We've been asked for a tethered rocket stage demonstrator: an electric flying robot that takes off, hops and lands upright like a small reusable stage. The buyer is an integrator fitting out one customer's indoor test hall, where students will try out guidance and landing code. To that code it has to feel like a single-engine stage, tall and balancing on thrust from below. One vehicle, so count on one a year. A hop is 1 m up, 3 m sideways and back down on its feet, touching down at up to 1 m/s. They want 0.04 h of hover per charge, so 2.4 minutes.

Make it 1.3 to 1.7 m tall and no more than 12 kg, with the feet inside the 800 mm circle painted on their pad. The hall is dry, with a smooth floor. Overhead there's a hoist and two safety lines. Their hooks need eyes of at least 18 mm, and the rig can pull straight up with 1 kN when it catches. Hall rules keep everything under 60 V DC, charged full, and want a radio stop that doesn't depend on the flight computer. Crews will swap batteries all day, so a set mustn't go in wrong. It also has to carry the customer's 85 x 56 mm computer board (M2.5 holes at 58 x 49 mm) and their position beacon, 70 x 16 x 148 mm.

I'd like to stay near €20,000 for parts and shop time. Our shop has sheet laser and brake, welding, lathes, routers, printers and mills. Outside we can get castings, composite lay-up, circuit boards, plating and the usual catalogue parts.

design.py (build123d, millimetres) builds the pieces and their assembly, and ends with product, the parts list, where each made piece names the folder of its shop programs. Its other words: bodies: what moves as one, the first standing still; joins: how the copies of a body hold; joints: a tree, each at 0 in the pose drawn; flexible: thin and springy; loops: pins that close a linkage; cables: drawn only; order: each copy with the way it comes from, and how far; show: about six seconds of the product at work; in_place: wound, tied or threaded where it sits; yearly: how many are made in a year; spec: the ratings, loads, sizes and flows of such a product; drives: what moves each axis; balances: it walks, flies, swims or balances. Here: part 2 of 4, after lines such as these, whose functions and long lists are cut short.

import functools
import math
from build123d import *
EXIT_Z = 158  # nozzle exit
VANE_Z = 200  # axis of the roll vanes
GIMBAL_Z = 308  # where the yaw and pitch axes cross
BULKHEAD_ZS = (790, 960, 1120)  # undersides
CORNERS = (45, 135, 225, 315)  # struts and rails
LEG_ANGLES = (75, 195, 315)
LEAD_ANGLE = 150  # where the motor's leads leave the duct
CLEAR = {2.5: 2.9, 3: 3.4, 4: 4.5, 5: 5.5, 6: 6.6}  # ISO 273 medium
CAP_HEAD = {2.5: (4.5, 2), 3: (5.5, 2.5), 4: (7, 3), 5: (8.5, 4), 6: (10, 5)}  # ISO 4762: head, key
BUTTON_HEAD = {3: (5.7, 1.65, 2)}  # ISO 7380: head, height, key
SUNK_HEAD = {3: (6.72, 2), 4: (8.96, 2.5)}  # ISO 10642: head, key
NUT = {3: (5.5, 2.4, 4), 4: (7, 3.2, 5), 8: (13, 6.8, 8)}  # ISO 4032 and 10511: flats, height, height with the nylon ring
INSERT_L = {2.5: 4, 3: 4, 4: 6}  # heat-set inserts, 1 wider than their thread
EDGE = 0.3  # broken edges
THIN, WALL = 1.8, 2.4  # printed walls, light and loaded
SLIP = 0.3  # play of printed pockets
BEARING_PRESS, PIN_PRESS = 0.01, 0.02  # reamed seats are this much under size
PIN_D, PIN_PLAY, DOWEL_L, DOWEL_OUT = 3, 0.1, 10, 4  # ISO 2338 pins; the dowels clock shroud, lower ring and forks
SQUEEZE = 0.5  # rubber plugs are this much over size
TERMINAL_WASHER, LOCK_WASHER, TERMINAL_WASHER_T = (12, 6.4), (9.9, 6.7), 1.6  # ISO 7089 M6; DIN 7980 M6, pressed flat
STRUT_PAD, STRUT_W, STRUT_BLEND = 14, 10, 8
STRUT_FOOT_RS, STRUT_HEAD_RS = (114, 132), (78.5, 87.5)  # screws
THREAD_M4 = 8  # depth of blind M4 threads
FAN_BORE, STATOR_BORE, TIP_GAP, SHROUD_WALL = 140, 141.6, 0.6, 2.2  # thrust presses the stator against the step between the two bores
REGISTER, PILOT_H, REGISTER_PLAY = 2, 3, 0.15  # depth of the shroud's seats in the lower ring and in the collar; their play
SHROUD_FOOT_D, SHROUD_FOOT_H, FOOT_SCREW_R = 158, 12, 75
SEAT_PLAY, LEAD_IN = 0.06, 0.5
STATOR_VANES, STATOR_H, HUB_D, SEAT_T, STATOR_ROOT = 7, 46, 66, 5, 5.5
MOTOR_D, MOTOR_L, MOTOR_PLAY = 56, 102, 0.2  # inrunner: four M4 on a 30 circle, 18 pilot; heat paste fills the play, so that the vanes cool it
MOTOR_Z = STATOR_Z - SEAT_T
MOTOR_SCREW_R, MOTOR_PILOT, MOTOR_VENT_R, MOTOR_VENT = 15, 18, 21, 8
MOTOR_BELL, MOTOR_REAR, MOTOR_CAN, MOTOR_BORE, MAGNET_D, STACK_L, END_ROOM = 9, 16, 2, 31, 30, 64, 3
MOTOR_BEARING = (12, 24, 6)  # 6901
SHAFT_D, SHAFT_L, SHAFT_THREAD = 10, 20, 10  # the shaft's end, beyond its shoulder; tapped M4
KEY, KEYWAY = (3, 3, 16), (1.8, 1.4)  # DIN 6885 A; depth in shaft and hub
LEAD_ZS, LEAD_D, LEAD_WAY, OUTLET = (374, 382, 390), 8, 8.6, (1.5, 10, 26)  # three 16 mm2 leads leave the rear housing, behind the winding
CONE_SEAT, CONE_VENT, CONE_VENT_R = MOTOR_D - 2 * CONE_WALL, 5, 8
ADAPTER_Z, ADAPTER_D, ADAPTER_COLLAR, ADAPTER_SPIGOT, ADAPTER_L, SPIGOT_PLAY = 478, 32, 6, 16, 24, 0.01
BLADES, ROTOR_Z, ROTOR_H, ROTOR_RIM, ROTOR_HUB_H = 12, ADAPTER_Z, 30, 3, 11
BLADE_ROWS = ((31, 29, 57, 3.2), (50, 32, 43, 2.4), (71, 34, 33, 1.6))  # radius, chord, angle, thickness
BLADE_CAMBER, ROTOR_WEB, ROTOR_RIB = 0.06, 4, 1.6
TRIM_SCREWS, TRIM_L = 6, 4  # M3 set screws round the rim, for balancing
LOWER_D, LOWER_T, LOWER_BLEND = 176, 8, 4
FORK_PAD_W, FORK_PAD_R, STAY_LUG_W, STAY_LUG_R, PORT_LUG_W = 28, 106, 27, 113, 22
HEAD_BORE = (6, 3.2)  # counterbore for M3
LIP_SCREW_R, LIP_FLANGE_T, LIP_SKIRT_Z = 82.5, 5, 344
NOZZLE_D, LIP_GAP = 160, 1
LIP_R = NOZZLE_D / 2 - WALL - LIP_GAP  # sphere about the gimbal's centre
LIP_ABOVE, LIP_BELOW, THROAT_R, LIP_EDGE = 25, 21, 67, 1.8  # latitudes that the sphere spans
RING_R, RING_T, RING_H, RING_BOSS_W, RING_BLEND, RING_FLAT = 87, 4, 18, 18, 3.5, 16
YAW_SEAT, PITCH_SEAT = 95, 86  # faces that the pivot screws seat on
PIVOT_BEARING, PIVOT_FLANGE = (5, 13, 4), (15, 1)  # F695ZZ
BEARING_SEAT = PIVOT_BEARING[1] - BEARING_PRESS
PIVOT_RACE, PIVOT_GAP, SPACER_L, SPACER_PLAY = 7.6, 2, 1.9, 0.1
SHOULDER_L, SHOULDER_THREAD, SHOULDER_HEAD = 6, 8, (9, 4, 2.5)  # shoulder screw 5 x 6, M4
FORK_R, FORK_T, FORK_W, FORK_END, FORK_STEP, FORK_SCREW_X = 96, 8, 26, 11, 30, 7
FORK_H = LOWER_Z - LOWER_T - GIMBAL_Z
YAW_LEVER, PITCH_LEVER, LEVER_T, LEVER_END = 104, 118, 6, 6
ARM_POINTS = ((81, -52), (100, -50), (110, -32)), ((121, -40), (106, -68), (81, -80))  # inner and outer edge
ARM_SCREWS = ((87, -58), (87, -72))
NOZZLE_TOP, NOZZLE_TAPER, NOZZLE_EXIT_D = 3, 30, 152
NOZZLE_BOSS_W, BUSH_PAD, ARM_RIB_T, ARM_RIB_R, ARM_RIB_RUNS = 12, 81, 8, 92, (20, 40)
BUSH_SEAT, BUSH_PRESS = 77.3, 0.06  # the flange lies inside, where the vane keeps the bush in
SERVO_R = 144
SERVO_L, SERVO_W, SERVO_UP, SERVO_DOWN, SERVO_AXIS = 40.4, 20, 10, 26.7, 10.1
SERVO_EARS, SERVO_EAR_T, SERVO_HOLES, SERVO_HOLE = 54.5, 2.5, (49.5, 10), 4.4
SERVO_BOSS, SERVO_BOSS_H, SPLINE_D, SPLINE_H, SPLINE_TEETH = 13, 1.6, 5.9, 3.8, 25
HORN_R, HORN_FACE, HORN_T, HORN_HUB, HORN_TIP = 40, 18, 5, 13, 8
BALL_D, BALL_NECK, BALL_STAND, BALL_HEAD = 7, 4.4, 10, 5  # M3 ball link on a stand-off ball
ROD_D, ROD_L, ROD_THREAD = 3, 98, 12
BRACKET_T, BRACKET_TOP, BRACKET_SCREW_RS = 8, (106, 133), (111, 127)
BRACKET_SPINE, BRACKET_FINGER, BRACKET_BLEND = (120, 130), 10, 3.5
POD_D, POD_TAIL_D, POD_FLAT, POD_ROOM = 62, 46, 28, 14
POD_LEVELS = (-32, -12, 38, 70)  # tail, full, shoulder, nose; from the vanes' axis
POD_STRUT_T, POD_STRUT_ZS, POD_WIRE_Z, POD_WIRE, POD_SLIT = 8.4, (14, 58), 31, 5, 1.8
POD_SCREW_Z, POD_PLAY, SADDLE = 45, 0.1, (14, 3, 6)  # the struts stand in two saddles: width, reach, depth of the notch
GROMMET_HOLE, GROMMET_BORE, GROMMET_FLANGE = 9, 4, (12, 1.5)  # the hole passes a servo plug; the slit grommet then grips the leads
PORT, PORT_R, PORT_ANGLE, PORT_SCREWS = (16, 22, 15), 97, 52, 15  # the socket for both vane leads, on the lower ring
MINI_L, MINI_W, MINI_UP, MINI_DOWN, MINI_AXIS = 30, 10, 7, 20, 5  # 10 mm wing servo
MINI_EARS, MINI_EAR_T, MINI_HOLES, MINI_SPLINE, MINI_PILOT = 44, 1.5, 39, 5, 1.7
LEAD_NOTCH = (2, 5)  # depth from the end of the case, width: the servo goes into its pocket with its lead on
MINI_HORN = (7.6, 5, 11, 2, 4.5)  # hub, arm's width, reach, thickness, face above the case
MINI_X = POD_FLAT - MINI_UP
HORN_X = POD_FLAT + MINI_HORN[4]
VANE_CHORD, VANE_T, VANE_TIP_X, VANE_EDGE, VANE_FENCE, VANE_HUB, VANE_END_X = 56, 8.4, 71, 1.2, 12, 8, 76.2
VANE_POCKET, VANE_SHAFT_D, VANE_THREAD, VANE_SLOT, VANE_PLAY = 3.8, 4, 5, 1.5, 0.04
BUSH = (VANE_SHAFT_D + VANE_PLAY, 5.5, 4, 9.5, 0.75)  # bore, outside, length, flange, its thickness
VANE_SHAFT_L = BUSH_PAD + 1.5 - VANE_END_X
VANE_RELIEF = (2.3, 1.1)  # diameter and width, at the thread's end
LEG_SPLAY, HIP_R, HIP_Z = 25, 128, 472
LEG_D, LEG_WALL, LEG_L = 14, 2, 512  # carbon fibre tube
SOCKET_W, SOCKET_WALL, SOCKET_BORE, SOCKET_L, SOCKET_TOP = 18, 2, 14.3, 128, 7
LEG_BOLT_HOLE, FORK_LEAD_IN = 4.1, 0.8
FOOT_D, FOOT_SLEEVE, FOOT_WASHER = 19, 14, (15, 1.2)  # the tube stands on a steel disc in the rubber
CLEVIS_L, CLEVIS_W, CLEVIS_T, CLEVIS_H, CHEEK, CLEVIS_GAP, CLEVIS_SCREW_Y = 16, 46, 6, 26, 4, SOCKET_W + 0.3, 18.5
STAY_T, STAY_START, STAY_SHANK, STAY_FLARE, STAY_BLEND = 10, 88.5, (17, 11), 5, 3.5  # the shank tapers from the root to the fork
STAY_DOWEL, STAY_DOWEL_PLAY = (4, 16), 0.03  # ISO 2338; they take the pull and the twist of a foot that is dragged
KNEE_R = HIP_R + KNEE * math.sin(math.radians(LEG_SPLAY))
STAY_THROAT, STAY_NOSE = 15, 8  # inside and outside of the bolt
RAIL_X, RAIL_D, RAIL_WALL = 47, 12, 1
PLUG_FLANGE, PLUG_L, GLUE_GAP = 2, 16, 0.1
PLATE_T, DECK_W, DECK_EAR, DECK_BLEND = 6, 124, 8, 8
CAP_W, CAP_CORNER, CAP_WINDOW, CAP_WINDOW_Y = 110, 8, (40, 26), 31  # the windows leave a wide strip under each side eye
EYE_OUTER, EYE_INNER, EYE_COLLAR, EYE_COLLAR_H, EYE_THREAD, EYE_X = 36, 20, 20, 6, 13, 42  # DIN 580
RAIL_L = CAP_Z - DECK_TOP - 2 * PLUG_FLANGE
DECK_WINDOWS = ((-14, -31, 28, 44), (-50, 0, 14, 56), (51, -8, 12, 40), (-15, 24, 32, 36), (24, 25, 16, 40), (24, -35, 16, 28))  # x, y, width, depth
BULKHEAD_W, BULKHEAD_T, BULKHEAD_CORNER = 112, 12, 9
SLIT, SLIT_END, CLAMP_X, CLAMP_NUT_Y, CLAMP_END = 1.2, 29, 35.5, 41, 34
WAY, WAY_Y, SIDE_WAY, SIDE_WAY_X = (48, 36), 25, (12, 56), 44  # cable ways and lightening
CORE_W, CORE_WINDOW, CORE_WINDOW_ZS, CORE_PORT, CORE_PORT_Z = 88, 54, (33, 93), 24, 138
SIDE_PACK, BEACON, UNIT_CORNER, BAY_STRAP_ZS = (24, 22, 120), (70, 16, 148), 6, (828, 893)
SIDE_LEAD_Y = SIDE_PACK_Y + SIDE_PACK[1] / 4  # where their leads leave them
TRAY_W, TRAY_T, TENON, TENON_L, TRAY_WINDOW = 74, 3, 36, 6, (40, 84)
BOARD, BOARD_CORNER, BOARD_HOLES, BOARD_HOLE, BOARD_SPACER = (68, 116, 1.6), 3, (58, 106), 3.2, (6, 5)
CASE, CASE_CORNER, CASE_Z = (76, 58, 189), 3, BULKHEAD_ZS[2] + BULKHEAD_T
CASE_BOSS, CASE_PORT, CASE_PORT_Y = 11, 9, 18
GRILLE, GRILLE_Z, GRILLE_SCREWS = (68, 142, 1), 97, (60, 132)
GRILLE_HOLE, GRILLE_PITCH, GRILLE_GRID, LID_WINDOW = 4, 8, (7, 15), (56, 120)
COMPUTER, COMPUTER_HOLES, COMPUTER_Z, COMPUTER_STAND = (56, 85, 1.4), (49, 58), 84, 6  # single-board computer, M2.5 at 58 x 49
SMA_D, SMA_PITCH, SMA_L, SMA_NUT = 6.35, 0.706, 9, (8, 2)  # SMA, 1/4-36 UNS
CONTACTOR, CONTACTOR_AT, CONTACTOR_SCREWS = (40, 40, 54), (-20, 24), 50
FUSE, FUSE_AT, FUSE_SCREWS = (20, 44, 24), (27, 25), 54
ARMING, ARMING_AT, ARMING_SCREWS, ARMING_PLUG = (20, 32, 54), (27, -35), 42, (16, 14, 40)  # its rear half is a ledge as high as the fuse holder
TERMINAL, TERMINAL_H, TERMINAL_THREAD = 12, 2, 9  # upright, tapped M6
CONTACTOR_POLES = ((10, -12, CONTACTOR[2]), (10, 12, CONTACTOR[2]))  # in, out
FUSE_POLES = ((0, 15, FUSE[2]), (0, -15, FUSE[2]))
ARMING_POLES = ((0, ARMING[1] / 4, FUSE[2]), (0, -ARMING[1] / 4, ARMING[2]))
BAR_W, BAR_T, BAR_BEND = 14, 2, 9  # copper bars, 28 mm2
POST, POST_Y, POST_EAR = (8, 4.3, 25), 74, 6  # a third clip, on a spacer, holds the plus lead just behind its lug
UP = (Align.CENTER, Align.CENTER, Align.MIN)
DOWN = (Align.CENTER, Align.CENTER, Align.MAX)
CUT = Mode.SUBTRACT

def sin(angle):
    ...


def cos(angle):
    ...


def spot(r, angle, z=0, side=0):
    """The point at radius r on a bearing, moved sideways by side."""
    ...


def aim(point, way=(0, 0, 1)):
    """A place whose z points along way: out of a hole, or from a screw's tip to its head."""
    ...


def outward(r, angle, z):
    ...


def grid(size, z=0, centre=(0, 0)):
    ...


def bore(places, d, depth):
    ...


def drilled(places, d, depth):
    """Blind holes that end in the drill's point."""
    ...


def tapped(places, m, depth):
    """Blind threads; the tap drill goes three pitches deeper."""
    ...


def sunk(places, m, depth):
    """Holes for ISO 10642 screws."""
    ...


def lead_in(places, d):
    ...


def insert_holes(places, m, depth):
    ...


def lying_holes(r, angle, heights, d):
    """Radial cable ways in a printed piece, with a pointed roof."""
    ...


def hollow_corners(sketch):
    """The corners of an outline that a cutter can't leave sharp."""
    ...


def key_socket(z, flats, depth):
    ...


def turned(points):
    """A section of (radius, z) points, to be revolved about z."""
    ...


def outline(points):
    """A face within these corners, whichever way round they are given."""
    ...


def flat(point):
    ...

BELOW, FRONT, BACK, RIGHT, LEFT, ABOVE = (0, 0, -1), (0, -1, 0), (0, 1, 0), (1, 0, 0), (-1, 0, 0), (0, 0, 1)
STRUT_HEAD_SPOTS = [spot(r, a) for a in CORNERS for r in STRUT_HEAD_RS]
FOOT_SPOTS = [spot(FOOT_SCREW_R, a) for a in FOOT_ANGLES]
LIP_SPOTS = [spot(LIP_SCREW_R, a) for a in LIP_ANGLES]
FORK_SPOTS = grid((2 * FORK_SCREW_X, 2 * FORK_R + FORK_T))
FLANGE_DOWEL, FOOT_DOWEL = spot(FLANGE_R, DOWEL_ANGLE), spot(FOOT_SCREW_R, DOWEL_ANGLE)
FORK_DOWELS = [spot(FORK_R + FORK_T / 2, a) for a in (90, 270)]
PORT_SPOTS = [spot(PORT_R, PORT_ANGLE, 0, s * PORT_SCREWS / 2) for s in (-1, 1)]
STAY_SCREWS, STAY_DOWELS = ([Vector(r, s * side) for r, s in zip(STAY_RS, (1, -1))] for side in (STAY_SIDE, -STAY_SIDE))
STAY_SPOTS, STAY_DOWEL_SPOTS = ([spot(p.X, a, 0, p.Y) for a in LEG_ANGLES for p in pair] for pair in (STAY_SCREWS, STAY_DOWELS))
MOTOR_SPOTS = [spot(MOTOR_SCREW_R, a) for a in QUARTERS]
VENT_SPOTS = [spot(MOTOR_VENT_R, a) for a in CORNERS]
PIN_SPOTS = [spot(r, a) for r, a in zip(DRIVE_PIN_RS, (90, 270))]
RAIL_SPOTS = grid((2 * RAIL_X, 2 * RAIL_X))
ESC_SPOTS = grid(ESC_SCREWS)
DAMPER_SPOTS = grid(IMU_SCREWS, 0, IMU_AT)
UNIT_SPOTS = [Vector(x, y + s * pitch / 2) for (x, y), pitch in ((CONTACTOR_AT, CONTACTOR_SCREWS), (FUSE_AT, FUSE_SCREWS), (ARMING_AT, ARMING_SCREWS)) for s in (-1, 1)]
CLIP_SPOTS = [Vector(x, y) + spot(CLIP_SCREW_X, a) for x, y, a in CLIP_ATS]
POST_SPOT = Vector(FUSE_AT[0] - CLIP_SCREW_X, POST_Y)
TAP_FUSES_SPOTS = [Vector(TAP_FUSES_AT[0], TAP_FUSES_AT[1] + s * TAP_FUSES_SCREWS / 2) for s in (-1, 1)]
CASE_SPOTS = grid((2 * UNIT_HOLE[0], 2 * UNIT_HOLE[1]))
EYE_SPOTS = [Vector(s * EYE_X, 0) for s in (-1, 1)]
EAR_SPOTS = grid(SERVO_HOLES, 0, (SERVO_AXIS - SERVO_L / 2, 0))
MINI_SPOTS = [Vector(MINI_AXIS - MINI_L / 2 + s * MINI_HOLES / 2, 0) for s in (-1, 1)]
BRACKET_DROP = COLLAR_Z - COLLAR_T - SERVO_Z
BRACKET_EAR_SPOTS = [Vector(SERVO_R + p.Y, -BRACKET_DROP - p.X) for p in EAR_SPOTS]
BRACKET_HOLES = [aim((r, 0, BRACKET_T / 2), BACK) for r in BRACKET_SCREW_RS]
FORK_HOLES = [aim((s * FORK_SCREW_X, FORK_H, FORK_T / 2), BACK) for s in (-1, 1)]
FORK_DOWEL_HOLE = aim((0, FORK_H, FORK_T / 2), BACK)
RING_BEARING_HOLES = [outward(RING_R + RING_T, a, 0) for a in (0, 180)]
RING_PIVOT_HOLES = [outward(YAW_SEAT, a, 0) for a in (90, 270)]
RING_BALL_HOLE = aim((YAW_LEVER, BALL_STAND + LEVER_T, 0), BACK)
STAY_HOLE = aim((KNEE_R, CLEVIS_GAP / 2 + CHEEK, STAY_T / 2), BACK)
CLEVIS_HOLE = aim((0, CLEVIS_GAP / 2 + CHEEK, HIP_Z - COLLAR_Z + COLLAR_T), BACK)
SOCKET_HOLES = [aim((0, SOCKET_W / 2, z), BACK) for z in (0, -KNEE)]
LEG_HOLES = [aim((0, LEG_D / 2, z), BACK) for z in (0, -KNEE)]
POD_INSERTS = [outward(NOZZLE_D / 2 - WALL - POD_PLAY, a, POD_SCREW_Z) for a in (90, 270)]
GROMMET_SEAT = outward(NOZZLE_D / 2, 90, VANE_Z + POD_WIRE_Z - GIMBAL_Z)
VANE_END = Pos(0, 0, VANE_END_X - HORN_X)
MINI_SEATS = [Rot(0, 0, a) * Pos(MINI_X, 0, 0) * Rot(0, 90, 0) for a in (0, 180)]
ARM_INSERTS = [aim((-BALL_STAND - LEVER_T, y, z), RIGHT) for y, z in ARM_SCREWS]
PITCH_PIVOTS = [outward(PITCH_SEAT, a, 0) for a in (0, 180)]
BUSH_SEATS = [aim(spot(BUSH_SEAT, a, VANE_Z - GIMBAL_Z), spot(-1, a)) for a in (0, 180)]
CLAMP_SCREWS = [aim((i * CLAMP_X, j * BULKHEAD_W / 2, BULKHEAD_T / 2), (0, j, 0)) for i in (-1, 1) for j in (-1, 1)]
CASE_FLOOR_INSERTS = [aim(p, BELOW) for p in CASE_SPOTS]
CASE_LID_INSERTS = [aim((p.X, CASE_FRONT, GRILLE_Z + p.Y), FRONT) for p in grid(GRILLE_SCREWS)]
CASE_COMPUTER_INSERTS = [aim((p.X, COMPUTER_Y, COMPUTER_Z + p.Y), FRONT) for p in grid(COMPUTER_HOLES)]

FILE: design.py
def make_lower_ring():
    """Takes the pull of the leg stays and carries the gimbal forks. Origin: the middle of the top face."""
    w, root = FORK_PAD_W / 2, FAN_BORE / 2
    with BuildPart() as ring:
        with BuildSketch() as plan:
            Circle(LOWER_D / 2)
            Rectangle(FORK_PAD_W, FORK_PAD_R, align=(Align.CENTER, Align.MAX))
            outline([(-w, root), (-w, FORK_PAD_R), (w, FORK_PAD_R), flat(spot(STAY_LUG_R, LEG_ANGLES[0], 0, STAY_LUG_W / 2)), flat(spot(root, LEG_ANGLES[0]))])
            for a in LEG_ANGLES:
                Rectangle(STAY_LUG_R, STAY_LUG_W, rotation=a, align=(Align.MIN, Align.CENTER))
            Rectangle(PORT_R + PORT[0] / 2, PORT_LUG_W, rotation=PORT_ANGLE, align=(Align.MIN, Align.CENTER))
            fillet(hollow_corners(plan), LOWER_BLEND)
        extrude(amount=-LOWER_T)
        bore([Pos()], STATOR_BORE, LOWER_T)
        bore([Pos()], SHROUD_FOOT_D + REGISTER_PLAY, REGISTER)
        lead_in([Pos()], SHROUD_FOOT_D + REGISTER_PLAY)
        bore(FOOT_SPOTS, CLEAR[3], LOWER_T)
        bore([aim(p - (0, 0, LOWER_T), BELOW) for p in FOOT_SPOTS], *HEAD_BORE)
        bore(FORK_SPOTS, CLEAR[4], LOWER_T)
        bore(PORT_SPOTS, CLEAR[3], LOWER_T)
        bore([FOOT_DOWEL, *FORK_DOWELS], PIN_D - PIN_PRESS, LOWER_T)
        bore(STAY_DOWEL_SPOTS, STAY_DOWEL[0] - PIN_PRESS, LOWER_T)
        bore(STAY_SPOTS, 4, LOWER_T)  # tapped M4
        bore(LIP_SPOTS, 3, LOWER_T)  # tapped M3
    return ring.part


def make_exit_lip():
    """The ball that the nozzle's mouth turns on; its skirt stops the yaw 2 to 5 degrees past its range. Origin: the gimbal's centre."""
    top, skirt, rim = FORK_H, LIP_SKIRT_Z - GIMBAL_Z, LOWER_D / 2
    under = top - LIP_FLANGE_T
    with BuildPart() as lip:
        with BuildSketch(Plane.XZ):
            with BuildLine():
                ball = CenterArc((0, 0), LIP_R, -LIP_BELOW, LIP_BELOW + LIP_ABOVE)
                edge, neck = ball @ 0, ball @ 1
                Polyline(neck, (neck.X, skirt + WALL), (FAN_BORE / 2 + WALL, under), (rim - THIN, under), (rim - THIN, skirt), (rim, skirt), (rim, top), (STATOR_BORE / 2, top),
                         (THROAT_R, skirt + WALL), (THROAT_R, neck.Y), (edge.X - LIP_EDGE, edge.Y), edge)
            make_face()
        revolve(axis=Axis.Z)
        bore([p + (0, 0, top) for p in LIP_SPOTS], CLEAR[3], LIP_FLANGE_T)
    return lip.part


def make_gimbal_fork():
    """Hangs under the lower ring and holds one yaw bearing. Origin: the bearing's axis on the inner face."""
    w = FORK_W / 2
    with BuildPart() as fork:
        with BuildSketch():
            Circle(FORK_END)
            outline([(-FORK_END, 0), (FORK_END, 0), (w, FORK_STEP), (w, FORK_H), (-w, FORK_H), (-w, FORK_STEP)])
        extrude(amount=FORK_T)
        with Locations((0, FORK_STEP, RING_T)):
            Box(2 * FORK_W, FORK_H, FORK_T, align=(Align.CENTER, Align.MAX, Align.MIN), mode=CUT)
        bore([Pos(0, 0, RING_T)], BEARING_SEAT, RING_T)
        lead_in([Pos(0, 0, RING_T)], BEARING_SEAT)
        tapped(FORK_HOLES, 4, THREAD_M4 + 1)
        drilled([FORK_DOWEL_HOLE], PIN_D + PIN_PLAY, DOWEL_OUT + 1)
    return fork.part


def make_gimbal_ring():
    """Turns about y between the forks and carries the nozzle on x, whose wall meets it 3 degrees past its range; the tab takes the yaw pushrod."""
    with BuildPart() as ring:
        with BuildSketch() as plan:
            Circle(RING_R + RING_T)
            Rectangle(RING_BOSS_W, 2 * YAW_SEAT)
            half = [flat(spot(RING_R + RING_T - 1, -RING_FLAT)), (RING_R + RING_T, -BALL_STAND), (RING_R + RING_T, BALL_STAND), flat(spot(RING_R + RING_T - 1, RING_FLAT))]
            outline(half + [(-x, -y) for x, y in half])  # flats for the bearings' flanges
            with Locations((0, BALL_STAND)):
                Rectangle(YAW_LEVER + LEVER_END, LEVER_T, align=(Align.MIN, Align.MIN))
            fillet(hollow_corners(plan), RING_BLEND)
            Circle(RING_R, mode=CUT)
        extrude(amount=RING_H / 2, both=True)
        bore(RING_BEARING_HOLES, BEARING_SEAT, 2 * RING_T)
        lead_in(RING_BEARING_HOLES, BEARING_SEAT)
        bore(RING_PIVOT_HOLES, 4, RING_BOSS_W)  # tapped M4
        bore([RING_BALL_HOLE], 3, LEVER_T)  # tapped M3
    return ring.part


def make_pivot_spacer():
    with BuildPart() as spacer:
        Cylinder(PIVOT_RACE / 2, SPACER_L, align=UP)
        bore([Pos(0, 0, SPACER_L)], PIVOT_BEARING[0] + SPACER_PLAY, SPACER_L)
    return spacer.part


def pod_strut(play=0):
    """The section of the vane pod's struts."""
    (low, high), t = POD_STRUT_ZS, POD_STRUT_T / 2
    half = [(t / 2 + play, low), (t + play, low + 2 * t), (t + play, high - 2 * t), (t / 4 + play, high)]
    return half + [(-x, z) for x, z in half[::-1]]


def make_nozzle():
    """The steerable duct. Origin: the gimbal's centre."""
    r, low, mouth = NOZZLE_D / 2, EXIT_Z - GIMBAL_Z, NOZZLE_EXIT_D / 2
    bend, vane, w = low + NOZZLE_TAPER, VANE_Z - GIMBAL_Z, NOZZLE_BOSS_W / 2
    root = r - WALL
    with BuildPart() as nozzle:
        with BuildSketch(Plane.XZ):
            with BuildLine():
                Polyline((r, bend), (r, NOZZLE_TOP), (root + LEAD_IN, NOZZLE_TOP), (root, NOZZLE_TOP - 2 * LEAD_IN), (root, bend))
                TangentArc((r, bend), (mouth, low), tangent=(0, -1))
                TangentArc((root, bend), (mouth - WALL, low), tangent=(0, -1))
                Line((mouth, low), (mouth - WALL, low))
            make_face()
        revolve(axis=Axis.Z)
        with BuildSketch(Plane.XZ):  # bosses for the pitch pivots and pads for the vane bushes, sloped underneath
            for s in (-1, 1):
                outline([(s * root, w), (s * PITCH_SEAT, w), (s * PITCH_SEAT, -w), (s * root, -w - 2 * (PITCH_SEAT - root))])
                outline([(s * root, vane + w), (s * BUSH_PAD, vane + w), (s * BUSH_PAD, vane - w), (s * root, vane - w - 2 * (BUSH_PAD - root))])
        extrude(amount=w, both=True)
        with BuildSketch(Plane.YZ.offset(-BALL_STAND - LEVER_T)):  # rib that spreads the pitch arm's load along the wall
            high, deep = ARM_SCREWS[0][1] + w, ARM_SCREWS[1][1] - w
            outline([(mouth - WALL, high + ARM_RIB_RUNS[0]), (ARM_RIB_R, high), (ARM_RIB_R, deep), (mouth - WALL, deep - ARM_RIB_RUNS[1])])
        extrude(amount=-ARM_RIB_T)
        with Locations((0, 0, bend)):
            Cylinder(root, -2 * bend, align=UP, mode=CUT)
        with BuildSketch(Plane.YZ):  # saddles that stop and clock the pod's struts
            (wide, reach, notch), seat = SADDLE, vane + POD_STRUT_ZS[0]
            for s in (-1, 1):
                outline([(s * (root + 1), seat + notch), (s * (root - reach), seat + notch), (s * (root - reach), seat - WALL), (s * (root + 1), seat - WALL - 2 * reach)])
        extrude(amount=wide / 2, both=True)
        with BuildSketch(Plane.XZ), Locations((0, vane)):
            outline(pod_strut(POD_PLAY))
        add(extrude(amount=r, both=True, mode=Mode.PRIVATE) & Cylinder(root, 4 * r, mode=Mode.PRIVATE), mode=CUT)
        insert_holes(PITCH_PIVOTS, 4, 2 * INSERT_L[4])
        insert_holes(ARM_INSERTS, 3, ARM_RIB_T)
        with Locations(*BUSH_SEATS):
            Cylinder(w - 1, WALL / 2, align=DOWN)
        bore(BUSH_SEATS, BUSH[1], 2 * BUSH[2])
        bore([outward(r, a, vane + POD_SCREW_Z) for a in (90, 270)], CLEAR[3], 2 * WALL)
        bore([GROMMET_SEAT], GROMMET_HOLE, 2 * WALL)
    return nozzle.part


def make_pitch_arm():
    """Reaches round the back fork, so that its ball lies on the yaw axis. x is the radius, y the height over the gimbal's centre."""
    inner, outer = ARM_POINTS
    with BuildPart() as arm:
        with BuildSketch() as side:
            outline([*inner, (PITCH_LEVER - LEVER_END, 0), (PITCH_LEVER + LEVER_END, 0), *outer])
            fillet(hollow_corners(side), LEVER_END)
            with Locations((PITCH_LEVER, 0)):
                Circle(LEVER_END)
        extrude(amount=LEVER_T)
        bore([(x, y, LEVER_T) for x, y in ARM_SCREWS], CLEAR[3], LEVER_T)
        bore([(PITCH_LEVER, 0, LEVER_T)], 3, LEVER_T)  # tapped M3
    return arm.part


def make_servo_bracket():
    """Hangs under the collar; the servo lies between its two fingers. x is the radius, y the height under the deck."""
    (a, b), (back, throat), edge = BRACKET_TOP, BRACKET_SPINE, SERVO_R + SERVO_W / 2
    high, low = -BRACKET_DROP + SERVO_L - SERVO_AXIS + SLIP, -BRACKET_DROP - SERVO_AXIS - SLIP
    with BuildPart() as bracket:
        with BuildSketch() as side:
            outline([(a, 0), (a, -STRUT_PAD), (back, high), (back, low - BRACKET_FINGER), (edge, low - BRACKET_FINGER), (edge, low), (throat, low), (throat, high), (edge, high),
                     (edge, high + BRACKET_FINGER), (b, -STRUT_PAD), (b, 0)])
            fillet(hollow_corners(side), BRACKET_BLEND)
        extrude(amount=BRACKET_T)
        bore([p + (0, 0, BRACKET_T) for p in BRACKET_EAR_SPOTS], 4, BRACKET_T)  # tapped M4
        tapped(BRACKET_HOLES, 4, THREAD_M4)
    return bracket.part


def make_pushrod():
    """Threaded M3 at both ends."""
    with BuildPart() as rod:
        Cylinder(ROD_D / 2, ROD_L)
        chamfer(rod.edges().filter_by(GeomType.CIRCLE), EDGE)
    return rod.part


# ================================================================ roll vanes
def make_vane_pod():
    """Holds the two vane servos back to back in the motor's wake; their leads are slipped edgewise up a slit into the back strut once the pod is in. Origin: the vanes' axis."""
    tail, full, shoulder, nose = POD_LEVELS
    r, reach = POD_D / 2, NOZZLE_D / 2 - WALL - POD_PLAY
    with BuildPart() as room:
        revolve(turned([(0, tail), (POD_TAIL_D / 2 - WALL, tail), (r - WALL, full), (r - WALL, shoulder), (0, nose - WALL)]), Axis.Z)
        Box(2 * POD_ROOM, POD_D, 4 * nose, mode=Mode.INTERSECT)
    with BuildPart() as pod:
        with BuildSketch(Plane.XZ):
            with BuildLine():
                Polyline((0, nose), (0, tail), (POD_TAIL_D / 2, tail), (r, full), (r, shoulder))
                EllipticalCenterArc((0, shoulder), r, nose - shoulder, start_angle=0, arc_size=90)
            make_face()
        revolve(axis=Axis.Z)
        with BuildSketch(Plane.XZ):
            outline(pod_strut())
        extrude(amount=reach, both=True)
        Cylinder(reach, 4 * nose, mode=Mode.INTERSECT)
        Box(2 * POD_FLAT, NOZZLE_D, 4 * nose, mode=Mode.INTERSECT)
        add(room.part, mode=CUT)
        with Locations(*MINI_SEATS), Locations((MINI_AXIS - MINI_L / 2, 0, 0)):
            Box(MINI_L + SLIP, MINI_W + SLIP, MINI_DOWN, align=DOWN, mode=CUT)
            Box(MINI_EARS + 2 * SLIP, MINI_W + SLIP, MINI_DOWN, align=UP, mode=CUT)
            with Locations((-MINI_L / 2, 0, 0)):
                Box(2 * LEAD_NOTCH[0], LEAD_NOTCH[1], MINI_DOWN, align=DOWN, mode=CUT)
        bore([seat * Pos(p) for seat in MINI_SEATS for p in MINI_SPOTS], MINI_PILOT, MINI_X - POD_ROOM)
        lying_holes(reach, 90, [POD_WIRE_Z], POD_WIRE)
        with Locations((0, 0, tail)):
            Box(POD_SLIT, reach, POD_WIRE_Z - tail, align=(Align.CENTER, Align.MIN, Align.MIN), mode=CUT)
        insert_holes(POD_INSERTS, 3, 2 * INSERT_L[3])
    return pod.part


def make_roll_vane():
    """A symmetric blade on its quarter chord; its root sits on the servo's horn with room to tilt, and its tip runs in the bush. z runs outward from the horn's face, +x with the jet."""
    hub, arm, reach, thick, _ = MINI_HORN
    nose, tail, t, e = VANE_CHORD / 4, VANE_CHORD * 3 / 4, VANE_T / 2, VANE_EDGE / 2
    with BuildPart() as vane:
        with BuildSketch():
            with BuildLine():
                EllipticalCenterArc((0, 0), nose, t, start_angle=90, arc_size=180)
                TangentArc((0, t), (tail, e), tangent=(1, 0))
                TangentArc((0, -t), (tail, -e), tangent=(1, 0))
                Line((tail, e), (tail, -e))
            make_face()
        extrude(amount=VANE_TIP_X - HORN_X)
        with BuildSketch(Plane.XY.offset(-VANE_POCKET)):
            with Locations(((tail - nose) / 2, 0)):
                SlotOverall(VANE_CHORD + VANE_EDGE, VANE_FENCE)
        extrude(amount=VANE_POCKET + thick)
        Cylinder(VANE_HUB / 2, VANE_END_X - HORN_X, align=UP)
        with BuildSketch():
            Circle((hub + SLIP) / 2)
            with Locations((-reach / 2, 0)):
                Rectangle(reach + SLIP, arm + 2 * SLIP / 3)
        extrude(amount=-VANE_POCKET, mode=CUT)
        Cone((hub + SLIP) / 2, 0, (hub + SLIP) / 2, align=UP, mode=CUT)
        insert_holes([VANE_END], 3, 2 * INSERT_L[3])
    return vane.part


def make_vane_shaft():
    """A stub that goes in through the bush and screws into the vane's tip (M3). Origin: its shoulder."""
    r, m, (neck, relief) = VANE_SHAFT_D / 2, 3 / 2, VANE_RELIEF
    with BuildPart() as shaft:
        revolve(turned([(0, -VANE_THREAD), (m - EDGE, -VANE_THREAD), (m, EDGE - VANE_THREAD), (m, -relief), (neck / 2, -relief), (neck / 2, 0), (r - EDGE, 0), (r, EDGE),
                        (r, VANE_SHAFT_L - EDGE), (r - EDGE, VANE_SHAFT_L), (0, VANE_SHAFT_L)]), Axis.Z)
        with Locations((0, 0, VANE_SHAFT_L)):
            Box(2 * VANE_SHAFT_D, VANE_SLOT, VANE_SLOT, align=DOWN, mode=CUT)
    return shaft.part


# ================================================================ legs
def make_leg_clevis():
    """The hip: two cheeks under the collar. Origin: the middle of its top face."""
    w, g = CLEVIS_W / 2, CLEVIS_GAP / 2
    with BuildPart() as clevis:
        with BuildSketch(Plane.YZ):
            half = [(w, 0), (w, -CLEVIS_T), (g + CHEEK, -CLEVIS_T), (g + CHEEK, -CLEVIS_H), (g, -CLEVIS_H), (g, -CLEVIS_T)]
            outline(half + [(-y, z) for y, z in half[::-1]])
        extrude(amount=CLEVIS_L / 2, both=True)
        chamfer(clevis.edges().group_by(Axis.Z)[0], FORK_LEAD_IN)
        bore([(0, s * CLEVIS_SCREW_Y, 0) for s in (-1, 1)], CLEAR[4], CLEVIS_T)
        bore([CLEVIS_HOLE], LEG_BOLT_HOLE, CLEVIS_W)
    return clevis.part


def make_leg_stay():
    """Ties the leg's socket to the lower ring; two dowels keep it from slipping or turning there. x is the radius."""
    g, w, (root, neck) = CLEVIS_GAP / 2, STAY_LUG_W / 2, STAY_SHANK
    throat = KNEE_R - STAY_THROAT
    with BuildPart() as stay:
        with BuildSketch() as plan:
            half = [(STAY_START, w), (STAY_LUG_R, w), (STAY_LUG_R + STAY_FLARE, root / 2), (throat - STAY_THROAT - CHEEK, neck / 2), (throat - CHEEK, g + CHEEK),
                    (KNEE_R + STAY_NOSE, g + CHEEK), (KNEE_R + STAY_NOSE, g), (throat, g)]
            outline(half + [(x, -y) for x, y in half[::-1]])
            fillet(hollow_corners(plan), STAY_BLEND)
        extrude(amount=STAY_T)
        chamfer(stay.edges().group_by(Axis.Z)[0], FORK_LEAD_IN)
        bore([p + (0, 0, STAY_T) for p in STAY_SCREWS], CLEAR[4], STAY_T)
        bore([p + (0, 0, STAY_T) for p in STAY_DOWELS], STAY_DOWEL[0] + STAY_DOWEL_PLAY, STAY_T)
        bore([STAY_HOLE], LEG_BOLT_HOLE, CLEVIS_W)
    return stay.part


def make_leg_socket():
    """Square tube. The leg is bonded into it on the bench, their tops flush and two pins in the bolt holes. Origin: the hip bolt."""
    with BuildPart() as socket:
        with BuildSketch(Plane.XY.offset(SOCKET_TOP)):
            Rectangle(SOCKET_W, SOCKET_W)
            Rectangle(SOCKET_W - 2 * SOCKET_WALL, SOCKET_W - 2 * SOCKET_WALL, mode=CUT)
        extrude(amount=-SOCKET_L)
        bore([Pos(0, 0, SOCKET_TOP)], SOCKET_BORE, SOCKET_L)
        lead_in([aim((0, 0, SOCKET_TOP - SOCKET_L), BELOW)], SOCKET_BORE)
        bore(SOCKET_HOLES, LEG_BOLT_HOLE, SOCKET_W)
    return socket.part


# ================================================================ column
def make_base_plate():
    """Joins struts and rails; the speed controller hangs under it. Origin: the middle of its underside."""
    with BuildPart() as plate:
        with BuildSketch() as plan:
            Rectangle(DECK_W, DECK_W)
            with Locations(*[spot(STRUT_HEAD_RS[1] - 2, a) for a in CORNERS]):
                Circle(DECK_EAR)
            with Locations((POST_SPOT.X, POST_Y / 2)):
                SlotCenterToCenter(POST_Y, 2 * POST_EAR, rotation=90)
            fillet(hollow_corners(plan), DECK_BLEND)
            for x, y, w, d in DECK_WINDOWS:
                with Locations((x, y)):
                    RectangleRounded(w, d, DECK_BLEND / 2 + 1.5, mode=CUT)
        extrude(amount=PLATE_T)
        top = Vector(0, 0, PLATE_T)
        bore([p + top for p in RAIL_SPOTS], CLEAR[5], PLATE_T)
        bore([p + top for p in STRUT_HEAD_SPOTS], CLEAR[4], PLATE_T)
        sunk([p + top for p in ESC_SPOTS], 3, PLATE_T)
        bore([p + top for p in (*UNIT_SPOTS, *CLIP_SPOTS, POST_SPOT)], 4, PLATE_T)  # tapped M4
        bore([p + top for p in DAMPER_SPOTS + TAP_FUSES_SPOTS], 3, PLATE_T)  # tapped M3
    return plate.part


def terminals(at, poles):
    """A unit's terminal faces, over the base plate's top."""
    return [Vector(at[0] + x, at[1] + y, z + TERMINAL_H) for x, y, z in poles]


FUSE_IN, FUSE_OUT = terminals(FUSE_AT, FUSE_POLES)
ARMING_IN, ARMING_OUT = terminals(ARMING_AT, ARMING_POLES)
CONTACTOR_IN, CONTACTOR_OUT = terminals(CONTACTOR_AT, CONTACTOR_POLES)


def make_fuse_bar():
    """Joins the main fuse to the arming socket. Origin: the hole at the socket."""
    length = FUSE_OUT.Y - ARMING_IN.Y
    with BuildPart() as bar:
        with BuildSketch():
            with Locations((0, length / 2)):
                SlotCenterToCenter(length, BAR_W, rotation=90)
            with Locations((0, 0), (0, length)):
                Circle(CLEAR[6] / 2, mode=CUT)
        extrude(amount=BAR_T)
    return bar.part


def make_contactor_bar():
    """Joins the arming socket to the contactor, round the inertial unit. Origin: the hole at the socket."""
    x, y = flat(CONTACTOR_IN - ARMING_OUT)
    with BuildPart() as bar:
        with BuildSketch():
            with BuildLine():
                FilletPolyline((0, 0), (0, y), (x, y), radius=BAR_BEND + BAR_W / 2)
                offset(amount=BAR_W / 2)
            make_face()
            with Locations((0, 0), (x, y)):
                Circle(CLEAR[6] / 2, mode=CUT)
        extrude(amount=BAR_T)
    return bar.part


def make_top_cap():
    """Closes the column and takes the tether eyes. Origin: the middle of its underside."""
    with BuildPart() as cap:
        with BuildSketch():
            RectangleRounded(CAP_W, CAP_W, CAP_CORNER)
            with Locations((0, -CAP_WINDOW_Y), (0, CAP_WINDOW_Y)):
                RectangleRounded(*CAP_WINDOW, CAP_CORNER, mode=CUT)
        extrude(amount=PLATE_T)
        top = Vector(0, 0, PLATE_T)
        bore([p + top for p in RAIL_SPOTS], CLEAR[5], PLATE_T)
        bore([top, *[p + top for p in EYE_SPOTS]], 8, PLATE_T)  # tapped M8
    return cap.part


def make_rail():
    with BuildPart() as rail:
        Cylinder(RAIL_D / 2, RAIL_L, align=UP)
        Cylinder(RAIL_D / 2 - RAIL_WALL, RAIL_L, align=UP, mode=CUT)
    return rail.part


def make_rail_plug():
    """Bonded into a rail's end. Origin: its outer face."""
    r, s = RAIL_D / 2, RAIL_D / 2 - RAIL_WALL - GLUE_GAP / 2
    with BuildPart() as plug:
        revolve(turned([(0, 0), (r, 0), (r, PLUG_FLANGE), (s, PLUG_FLANGE), (s, PLUG_L - LEAD_IN), (s - LEAD_IN, PLUG_L), (0, PLUG_L)]), Axis.Z)
        bore([Pos(0, 0, PLUG_L)], 5, PLUG_L)  # tapped M5
    return plug.part

def make_bulkhead():
    """Each corner is a split clamp on a rail. Origin: the middle of its underside."""
    with BuildPart() as bulkhead:
        with BuildSketch():
            RectangleRounded(BULKHEAD_W, BULKHEAD_W, BULKHEAD_CORNER)
            with Locations(*RAIL_SPOTS):
                Circle(RAIL_D / 2, mode=CUT)
            for i in (-1, 1):
                for j in (-1, 1):
                    with Locations((i * (RAIL_X + SLIT_END - SLIT / 2) / 2, j * RAIL_X)):
                        Rectangle(RAIL_X - SLIT_END + SLIT / 2, SLIT, mode=CUT)
                    with Locations((i * SLIT_END, j * (RAIL_X + BULKHEAD_W / 2) / 2)):
                        Rectangle(SLIT, BULKHEAD_W / 2 - RAIL_X, mode=CUT)
                with Locations((0, i * WAY_Y)):
                    RectangleRounded(*WAY, UNIT_CORNER, mode=CUT)
                with Locations((i * SIDE_WAY_X, 0)):
                    RectangleRounded(*SIDE_WAY, UNIT_CORNER / 2, mode=CUT)
            Rectangle(TENON + SLIP, TRAY_T + SLIP, mode=CUT)
            with Locations(*CASE_SPOTS):
                Circle(CLEAR[3] / 2, mode=CUT)
        extrude(amount=BULKHEAD_T)
        lead_in([aim(at, BELOW) for at in RAIL_SPOTS], RAIL_D)
        bore(CLAMP_SCREWS, CLEAR[3], BULKHEAD_W / 2 - CLAMP_END)
        flats, _, high = NUT[3]
        with Locations(*grid((2 * CLAMP_X, 2 * CLAMP_NUT_Y - high - SLIP), BULKHEAD_T / 2 - flats / 2 / cos(30) - SLIP / 3)):
            Box(flats + SLIP, high + SLIP, BULKHEAD_T, align=UP, mode=CUT)  # the nuts drop in from above
    return bulkhead.part


CORE_H = BULKHEAD_ZS[1] - BULKHEAD_ZS[0] - BULKHEAD_T


def make_battery_core():
    """A square sleeve that nests between the rails; the small packs and the beacon are strapped to it, and the harness runs inside."""
    with BuildPart() as core:
        with BuildSketch():
            Rectangle(CORE_W, CORE_W)
            with Locations(*RAIL_SPOTS):
                Circle(RAIL_D / 2 + SLIP / 3, mode=CUT)
            with BuildSketch(mode=CUT):
                Rectangle(CORE_W - 2 * THIN, CORE_W - 2 * THIN)
                with Locations(*RAIL_SPOTS):
                    Circle(RAIL_D / 2 + SLIP / 3 + THIN, mode=CUT)
        extrude(amount=CORE_H)
        for plane, port in ((Plane.XZ, 0), (Plane.YZ, SIDE_LEAD_Y)):
            with BuildSketch(plane):
                with Locations(*[(0, z) for z in CORE_WINDOW_ZS]):
                    RegularPolygon(CORE_WINDOW / 2, 4)
                with Locations((port, CORE_PORT_Z)):
                    RegularPolygon(CORE_PORT / 2, 4)
            extrude(amount=CORE_W, both=True, mode=CUT)
    return core.part


TRAY_H = BULKHEAD_ZS[2] - BULKHEAD_ZS[1] - BULKHEAD_T


def make_board_tray():
    """Its tenons stand in two bulkheads; a board is screwed to each side."""
    with BuildPart() as tray:
        with BuildSketch():
            Rectangle(TRAY_W, TRAY_H)
            Rectangle(TENON, TRAY_H + 2 * TENON_L)
            RectangleRounded(*TRAY_WINDOW, UNIT_CORNER, mode=CUT)
            with Locations(*grid(BOARD_HOLES)):
                Circle(CLEAR[3] / 2, mode=CUT)
        extrude(amount=TRAY_T / 2, both=True)
    return tray.part


def bare_board():
    with BuildPart() as board:
        with BuildSketch():
            RectangleRounded(BOARD[0], BOARD[1], BOARD_CORNER)
            with Locations(*grid(BOARD_HOLES)):
                Circle(BOARD_HOLE / 2, mode=CUT)
        extrude(amount=BOARD[2])
    return board.part


def make_power_board():
    """Fuse, main switch, two 5 V regulators, the stop latch, the precharge relay and the contactor's driver."""
    return bare_board()


def make_control_board():
    """The attitude controller, the sensor ports and the servo rail; each servo has its own fuse and a keyed, latching plug."""
    return bare_board()


def make_computer_case():
    """A tub, open at the front. Origin: the middle of its underside."""
    w, d, h = CASE
    with BuildPart() as case:
        with BuildSketch(Plane.XZ):
            with Locations((0, h / 2)):
                RectangleRounded(w, h, CASE_CORNER)
        extrude(amount=d / 2, both=True)
        with BuildSketch(Plane.XZ.offset(THIN - d / 2)):
            with Locations((0, h / 2)):
                Rectangle(w - 2 * THIN, h - 2 * THIN)
            for s in (-1, 1):  # ribs for the floor's and the lid's inserts
                with Locations((s * (w - CASE_BOSS - 1) / 2, CASE_BOSS / 2), *[(s * (w - CASE_BOSS - 1) / 2, GRILLE_Z + k * GRILLE_SCREWS[1] / 2) for k in (-1, 1)]):
                    Rectangle(CASE_BOSS + 1, CASE_BOSS - 2, mode=CUT)
                with Locations((s * (w - CASE_BOSS - 1) / 2, THIN)):
                    Rectangle(CASE_BOSS + 1, THIN, mode=CUT)
        extrude(amount=d, mode=CUT)
        with Locations(*CASE_COMPUTER_INSERTS):
            Cylinder(3.5, COMPUTER_STAND, align=DOWN)
        insert_holes(CASE_COMPUTER_INSERTS, 2.5, COMPUTER_STAND)
        insert_holes(CASE_FLOOR_INSERTS + CASE_LID_INSERTS, 3, 2 * INSERT_L[3])
        bore([aim((0, s * CASE_PORT_Y, 0), BELOW) for s in (-1, 1)], CASE_PORT, THIN)
        bore([Pos(0, 0, h)], SMA_D + SLIP, THIN)
    return case.part


def make_case_lid():
    """Origin: the middle of the grille's window, on the inner face."""
    with BuildPart() as lid:
        with BuildSketch():
            with Locations((0, CASE[2] / 2 - GRILLE_Z)):
                RectangleRounded(CASE[0], CASE[2], CASE_CORNER)
            RectangleRounded(*LID_WINDOW, CASE_CORNER, mode=CUT)
            with Locations(*grid(GRILLE_SCREWS)):
                Circle(CLEAR[3] / 2, mode=CUT)
        extrude(amount=WALL)
    return lid.part


def make_case_grille():
    with BuildPart() as grille:
        with BuildSketch():
            RectangleRounded(GRILLE[0], GRILLE[1], CASE_CORNER)
            with GridLocations(GRILLE_PITCH, GRILLE_PITCH, *GRILLE_GRID):
                Circle(GRILLE_HOLE / 2, mode=CUT)
            with Locations(*grid(GRILLE_SCREWS)):
                Circle(CLEAR[3] / 2, mode=CUT)
        extrude(amount=GRILLE[2])
    return grille.part


# ================================================================ bought: screws and small parts
def shank(m, length):
    revolve(turned([(0, 0), (m / 2, 0), (m / 2, 0.12 * m - length), (0.38 * m, -length), (0, -length)]), Axis.Z)


@functools.cache
def cap_screw(m, length):
    head, key = CAP_HEAD[m]
    with BuildPart() as screw:
        Cylinder(head / 2, m, align=UP)
        chamfer(screw.edges().sort_by(Axis.Z)[-1], m / 10)
        shank(m, length)
        key_socket(m, key, 0.55 * m)
    return screw.part


@functools.cache
def button_screw(m, length):
    head, high, key = BUTTON_HEAD[m]
    with BuildPart() as screw:
        revolve(turned([(0, 0), (head / 2, 0), (head / 2, 0.15 * high), (0.4 * head, 0.65 * high), (0.22 * head, high), (0, high)]), Axis.Z)
        shank(m, length)
        key_socket(high, key, 0.65 * high)
    return screw.part


@functools.cache
def sunk_screw(m, length):
    head, key = SUNK_HEAD[m]
    with BuildPart() as screw:
        Cone(m / 2, head / 2, (head - m) / 2, align=DOWN)
        shank(m, length)
        key_socket(0, key, 0.4 * m)
    return screw.part


def make_trim_screw():
    with BuildPart() as screw:
        shank(3, TRIM_L)
        key_socket(0, 1.5, 1.5)
    return screw.part


def make_tapping_screw():
    with BuildPart() as screw:  # 2.2 x 6.5, pan head
        revolve(turned([(0, 1.8), (1.4, 1.8), (2.1, 1), (2.1, 0), (1.1, 0), (1.1, -4.7), (0.2, -6.5), (0, -6.5)]), Axis.Z)
        with Locations((0, 0, 1.8)), PolarLocations(0, 2, angular_range=180):
            Box(2.2, 0.5, 1, align=DOWN, mode=CUT)
    return screw.part


@functools.cache
def nut(m, locking=False):
    flats, high, whole = NUT[m]
    with BuildPart() as part:
        with BuildSketch():
            RegularPolygon(flats / 2, 6, major_radius=False)
        extrude(amount=high)
        if locking:
            Cylinder(0.47 * flats, whole, align=UP)
        Cylinder(m / 2, whole, align=UP, mode=CUT)
    return part.part


@functools.cache
def sleeve(outside, inside, length, align=UP):
    with BuildPart() as part:
        Cylinder(outside / 2, length, align=align)
        Cylinder(inside / 2, length, align=align, mode=CUT)
    return part.part


def insert(m, length=None):
    return sleeve(m + 1, m, length or INSERT_L[m], DOWN)


def make_board_spacer():
    with BuildPart() as spacer:
        add(sleeve(BOARD_SPACER[0], BOARD_HOLE, BOARD_SPACER[1]))
        chamfer(spacer.edges().filter_by(GeomType.CIRCLE).sort_by(SortBy.RADIUS)[2:], 0.2)
        chamfer(spacer.edges().filter_by(GeomType.CIRCLE).sort_by(SortBy.RADIUS)[:2], 0.15)
    return spacer.part


@functools.cache
def pin(d, length):
    with BuildPart() as part:
        Cylinder(d / 2, length, align=UP)
        chamfer(part.edges().filter_by(GeomType.CIRCLE), d / 10)
    return part.part


def make_lock_washer():
    (outside, inside), t = LOCK_WASHER, TERMINAL_WASHER_T
    with BuildPart() as washer:
        add(sleeve(outside, inside, t))
        with Locations(Location((outside / 2, 0, t / 2), (30, 0, 0))):  # the slanting split
            Box(outside / 2, EDGE, 4 * t, mode=CUT)
    return washer.part


def make_shaft_key():
    """Origin: the floor of the shaft's keyway; its length runs along x."""
    with BuildPart() as key:
        with BuildSketch():
            SlotOverall(KEY[2], KEY[0])
        extrude(amount=KEY[1])
        chamfer(key.edges().filter_by(Plane.XY), 0.2)
    return key.part


def make_shoulder_screw():
    head, high, key = SHOULDER_HEAD
    with BuildPart() as screw:
        Cylinder(PIVOT_BEARING[0] / 2, SHOULDER_L, align=UP)
        with Locations((0, 0, SHOULDER_L)):
            Cylinder(head / 2, high, align=UP)
        chamfer(screw.edges().sort_by(Axis.Z)[-1], 0.4)
        shank(4, SHOULDER_THREAD)
        key_socket(SHOULDER_L + high, key, high / 2)
    return screw.part


def make_pivot_outer_ring():
    """Outer ring, balls and shields of an F695ZZ; the flange is at the top."""
    (_, d, w), (flange, t), r = PIVOT_BEARING, PIVOT_FLANGE, PIVOT_RACE / 2 + 0.05
    with BuildPart() as ring:
        revolve(turned([(r, 0.3), (d / 2 - 1, 0.3), (d / 2 - 1, 0), (d / 2 - 0.2, 0), (d / 2, 0.2), (d / 2, w - t), (flange / 2, w - t), (flange / 2, w), (d / 2 - 1, w),
                        (d / 2 - 1, w - 0.3), (r, w - 0.3)]), Axis.Z)
    return ring.part


def make_vane_bush():
    inside, seat, length, flange, t = BUSH
    outside = seat + BUSH_PRESS
    with BuildPart() as bush:
        revolve(turned([(inside / 2, t), (flange / 2, t), (flange / 2, 0), (outside / 2, 0), (outside / 2, t - length + 0.5), (outside / 2 - 0.3, t - length), (inside / 2, t - length)]), Axis.Z)
    return bush.part


def eye_bolt(m):
    wire = (EYE_OUTER - EYE_INNER) / 2
    with BuildPart() as bolt:
        revolve(turned([(0, 0), (EYE_COLLAR / 2, 0), (EYE_COLLAR / 2, 0.45 * EYE_COLLAR_H), (0.28 * wire, EYE_COLLAR_H), (0, EYE_COLLAR_H)]), Axis.Z)
        with Locations(Location((0, 0, EYE_OUTER / 2 + 0.1), (90, 0, 0))):
            Torus((EYE_OUTER - wire) / 2 - 0.05, wire / 2 - 0.05)
        shank(m, EYE_THREAD)
    return bolt.part


def make_lead_grommet():
    (flange, t), r = GROMMET_FLANGE, (GROMMET_HOLE + SQUEEZE) / 2
    with BuildPart() as grommet:
        revolve(turned([(GROMMET_BORE / 2, t), (flange / 2, t), (flange / 2, 0), (r, 0), (r, -WALL), (GROMMET_BORE / 2, -WALL)]), Axis.Z)
    return grommet.part


def make_leg():
    """Carbon fibre tube, cut to length and cross-drilled. The rubber foot takes the landing, and the tube's flex where the foot slides. Origin: the hip bolt."""
    with BuildPart() as leg:
        with BuildSketch(Plane.XY.offset(SOCKET_TOP)):
            Circle(LEG_D / 2)
            Circle(LEG_D / 2 - LEG_WALL, mode=CUT)
        extrude(amount=-LEG_L)
        bore(LEG_HOLES, LEG_BOLT_HOLE, LEG_D)
    return leg.part


def make_foot():
    """A rubber ferrule, pushed over the leg. Origin: the leg's end."""
    r, bore_r, (disc, t) = FOOT_D / 2, (LEG_D - SQUEEZE) / 2, FOOT_WASHER
    neck = (HIP_Z - r) / cos(LEG_SPLAY) - LEG_L + SOCKET_TOP
    with BuildPart() as foot:
        with BuildSketch(Plane.XZ):
            with BuildLine():
                Polyline((0, -neck - r), (0, -t), (disc / 2, -t), (disc / 2, 0), (bore_r, 0), (bore_r, FOOT_SLEEVE), (r - 1, FOOT_SLEEVE), (r, 0), (r, -neck))
                CenterArc((0, -neck), r, -90, 90)
            make_face()
        revolve(axis=Axis.Z)
    return foot.part


def make_foot_disc():
    with BuildPart() as disc:
        Cylinder(FOOT_WASHER[0] / 2, FOOT_WASHER[1], align=DOWN)
    return disc.part


# ================================================================ bought: motor and fan rotor
SHOULDER_Z = ADAPTER_Z - MOTOR_Z  # of the shaft, over the mounting face
KEY_PLACE = Pos(SHAFT_D / 2 - KEYWAY[0], 0, SHOULDER_Z + SHAFT_L / 2) * Rot(0, 90, 0)


def make_motor_case():
    """Can and end bells, with the leads' outlet at the rear and a spigot and thread for the tail cone. Origin: the middle of the mounting face."""
    (journal, seat, wide), r = MOTOR_BEARING, MOTOR_D / 2
    gap, rear, spigot = journal / 2 + 1, MOTOR_REAR - MOTOR_L, (CONE_SEAT - SEAT_PLAY) / 2
    with BuildPart() as case:
        revolve(turned([(gap, REGISTER), (MOTOR_PILOT / 2, REGISTER), (MOTOR_PILOT / 2, 0), (r - 1, 0), (r, -1), (r, -MOTOR_L), (spigot, -MOTOR_L), (spigot, EDGE - MOTOR_L - REGISTER),
                        (spigot - EDGE, -MOTOR_L - REGISTER), (0, -MOTOR_L - REGISTER), (0, rear - wide - 1), (gap, rear - wide - 1), (gap, rear - wide), (seat / 2, rear - wide), (seat / 2, rear),
                        (r - MOTOR_CAN, rear), (r - MOTOR_CAN, -MOTOR_BELL), (seat / 2, -MOTOR_BELL), (seat / 2, wide - MOTOR_BELL), (gap, wide - MOTOR_BELL)]), Axis.Z)
        with Locations(Rot(0, 0, LEAD_ANGLE) * Pos(r, 0, LEAD_ZS[1] - MOTOR_Z)):
            Box(2 * OUTLET[0], *OUTLET[1:])
        bore(VENT_SPOTS, MOTOR_VENT - 1, MOTOR_L + REGISTER)
        bore(MOTOR_SPOTS, 4, MOTOR_BELL - 1)
        bore([aim((0, 0, -MOTOR_L - REGISTER), BELOW)], 4, THREAD_M4 + 1)
    return case.part


def make_motor_stator():
    """Laminations and winding, twelve slots."""
    with BuildPart() as stator:
        with BuildSketch(Plane.XY.offset(-MOTOR_BELL - END_ROOM)):
            Circle(MOTOR_D / 2 - MOTOR_CAN)
            Circle(MOTOR_BORE / 2, mode=CUT)
            with PolarLocations(MOTOR_BORE / 2, 12):
                Rectangle(MOTOR_BELL, 1.5, mode=CUT)
        extrude(amount=-STACK_L)
    return stator.part


def make_motor_rotor():
    """The shaft with its sleeved magnets; its end is stepped, keyed and tapped."""
    journal, r, end, rear, stack = MOTOR_BEARING[0] / 2, SHAFT_D / 2, SHOULDER_Z + SHAFT_L, MOTOR_REAR - MOTOR_L, -MOTOR_BELL - END_ROOM
    with BuildPart() as rotor:
        revolve(turned([(0, end), (r - EDGE, end), (r, end - EDGE), (r, SHOULDER_Z), (journal, SHOULDER_Z), (journal, -MOTOR_BELL), (journal + 1.5, -MOTOR_BELL), (journal + 1.5, stack),
                        (MAGNET_D / 2, stack), (MAGNET_D / 2, stack - STACK_L), (journal + 1.5, stack - STACK_L), (journal + 1.5, rear), (journal, rear), (journal, rear - MOTOR_BEARING[2]),
                        (0, rear - MOTOR_BEARING[2])]), Axis.Z)
        with BuildSketch(Plane(KEY_PLACE)):
            SlotOverall(KEY[2], KEY[0])
        extrude(amount=KEY[1], mode=CUT)
        bore([Pos(0, 0, end)], 4, SHAFT_THREAD)
    return rotor.part


def make_rotor_hub():
    """The aluminium hub that the rotor is moulded round. Origin: its seat on the adapter."""
    with BuildPart() as hub:
        add(sleeve(ADAPTER_D, ADAPTER_SPIGOT, ROTOR_HUB_H))
        lead_in([aim((0, 0, 0), BELOW)], ADAPTER_SPIGOT)
        bore([p + (0, 0, ROTOR_HUB_H) for p in PIN_SPOTS], PIN_D + PIN_PLAY, ROTOR_HUB_H)
    return hub.part


def make_fan_rotor():
    """Twelve twisted blades on a ribbed hub; it turns anticlockwise seen from above. Origin: the hub's underside."""
    web, r = ADAPTER_COLLAR + 1, HUB_D / 2
    with BuildPart() as blade:
        for x, chord, angle, thick in BLADE_ROWS:
            with BuildSketch(Plane((x, 0, ROTOR_H / 2), x_dir=(0, cos(angle), sin(angle)), z_dir=RIGHT)):
                with BuildLine():
                    for side in (-1, 1):
                        ThreePointArc((-chord / 2, side * 0.2), (0, BLADE_CAMBER * chord + side * thick / 2), (chord / 2, side * 0.2))
                        Line((side * chord / 2, -0.2), (side * chord / 2, 0.2))
                make_face()
        loft()
        Cylinder(FAN_BORE / 2 - TIP_GAP, ROTOR_H, align=UP, mode=Mode.INTERSECT)
    with BuildPart() as rotor:
        Cylinder(r, ROTOR_H, align=UP)
        Cylinder(r - ROTOR_RIM, ROTOR_H, align=UP, mode=CUT)
        with Locations((0, 0, web)):
            Cylinder(r - 1, ROTOR_WEB, align=UP)
            Cylinder(ADAPTER_D / 2 + ROTOR_RIM, ROTOR_HUB_H - 2, align=UP)
            with PolarLocations(r / 2, BLADES, 180 / BLADES):
                Box(r - 2, ROTOR_RIB, ROTOR_HUB_H - 2, align=UP)
        with PolarLocations(0, BLADES):
            add(blade.part)
        bore([Pos(0, 0, ROTOR_H)], ADAPTER_D, ROTOR_H)
    return rotor.part


# ================================================================ bought: servos and ball links
def make_servo_case():
    """Motor, spur train, potentiometer and driver lie inside. Origin: the output's axis, under the ears."""
    mid = SERVO_AXIS - SERVO_L / 2
    with BuildPart() as case:
        with BuildSketch(Plane.XY.offset(-SERVO_DOWN)):
            with Locations((mid, 0)):
                RectangleRounded(SERVO_L, SERVO_W, 1)
        extrude(amount=SERVO_DOWN + SERVO_UP)
        for z in (SERVO_UP / 2, 0.25 * SERVO_UP - 0.75 * SERVO_DOWN):  # seams between lid, middle and floor
            with BuildSketch(Plane.XY.offset(z)):
                with Locations((mid, 0)):
                    Rectangle(SERVO_L + 1, SERVO_W + 1)
                    Rectangle(SERVO_L - 0.5, SERVO_W - 0.5, mode=CUT)
            extrude(amount=0.25, mode=CUT)
        with BuildSketch():
            with Locations((mid, 0)):
                RectangleRounded(SERVO_EARS, SERVO_W, 1.6)
            with Locations(*EAR_SPOTS):
                Circle(SERVO_HOLE / 2, mode=CUT)
        extrude(amount=SERVO_EAR_T)
        with Locations((0, 0, SERVO_UP)):
            Cylinder(SERVO_BOSS / 2, SERVO_BOSS_H, align=UP)
            with Locations((-0.6 * SERVO_BOSS, 0)):
                Cylinder(SERVO_W / 4, SERVO_BOSS_H, align=UP)
        bore([Pos(0, 0, SERVO_UP + SERVO_BOSS_H)], SPLINE_D + 0.06, SERVO_UP)
    return case.part


def spline_teeth():
    with BuildSketch(Plane.XY.offset(SERVO_UP + SERVO_BOSS_H)) as teeth:
        outline([flat(spot(SPLINE_D / 2 - 0.3 * (k % 2), k * 180 / SPLINE_TEETH)) for k in range(2 * SPLINE_TEETH)])
    return teeth.sketch


def make_servo_output():
    with BuildPart() as output:
        with Locations((0, 0, SERVO_UP + SERVO_BOSS_H)):
            Cylinder(SPLINE_D / 2, SERVO_UP - 0.1, align=DOWN)
        extrude(spline_teeth(), amount=SPLINE_H)
    return output.part


def make_servo_horn():
    """An aluminium arm on the spline, with its centre screw."""
    with BuildPart() as horn:
        with BuildSketch(Plane.XY.offset(HORN_FACE)):
            Circle(HORN_HUB / 2)
            with Locations((0, -HORN_R)):
                Circle(HORN_TIP / 2)
            outline([(-HORN_HUB / 2 + 1, 0), (HORN_HUB / 2 - 1, 0), (HORN_TIP / 2, -HORN_R), (-HORN_TIP / 2, -HORN_R)])
        extrude(amount=-HORN_T)
        extrude(spline_teeth(), amount=SPLINE_H, mode=CUT)
        with Locations((0, 0, HORN_FACE)):
            Cylinder(BUTTON_HEAD[3][0] / 2, BUTTON_HEAD[3][1], align=UP)
        key_socket(HORN_FACE + BUTTON_HEAD[3][1], BUTTON_HEAD[3][2], 1)
        bore([(0, -HORN_R, HORN_FACE)], 3, HORN_T)
    return horn.part


def make_link_ball():
    """The ball on its stand-off; the bolt runs along z."""
    with BuildPart() as ball:
        Sphere(BALL_D / 2)
        revolve(turned([(0, BALL_HEAD), (BALL_D / 2 - 0.7, BALL_HEAD), (BALL_NECK / 2, BALL_HEAD - 1), (BALL_NECK / 2, -BALL_HEAD), (BALL_D / 2, -BALL_STAND), (0, -BALL_STAND)]), Axis.Z)
        bore([Pos(0, 0, BALL_HEAD)], 3.1, BALL_HEAD + BALL_STAND)
    return ball.part
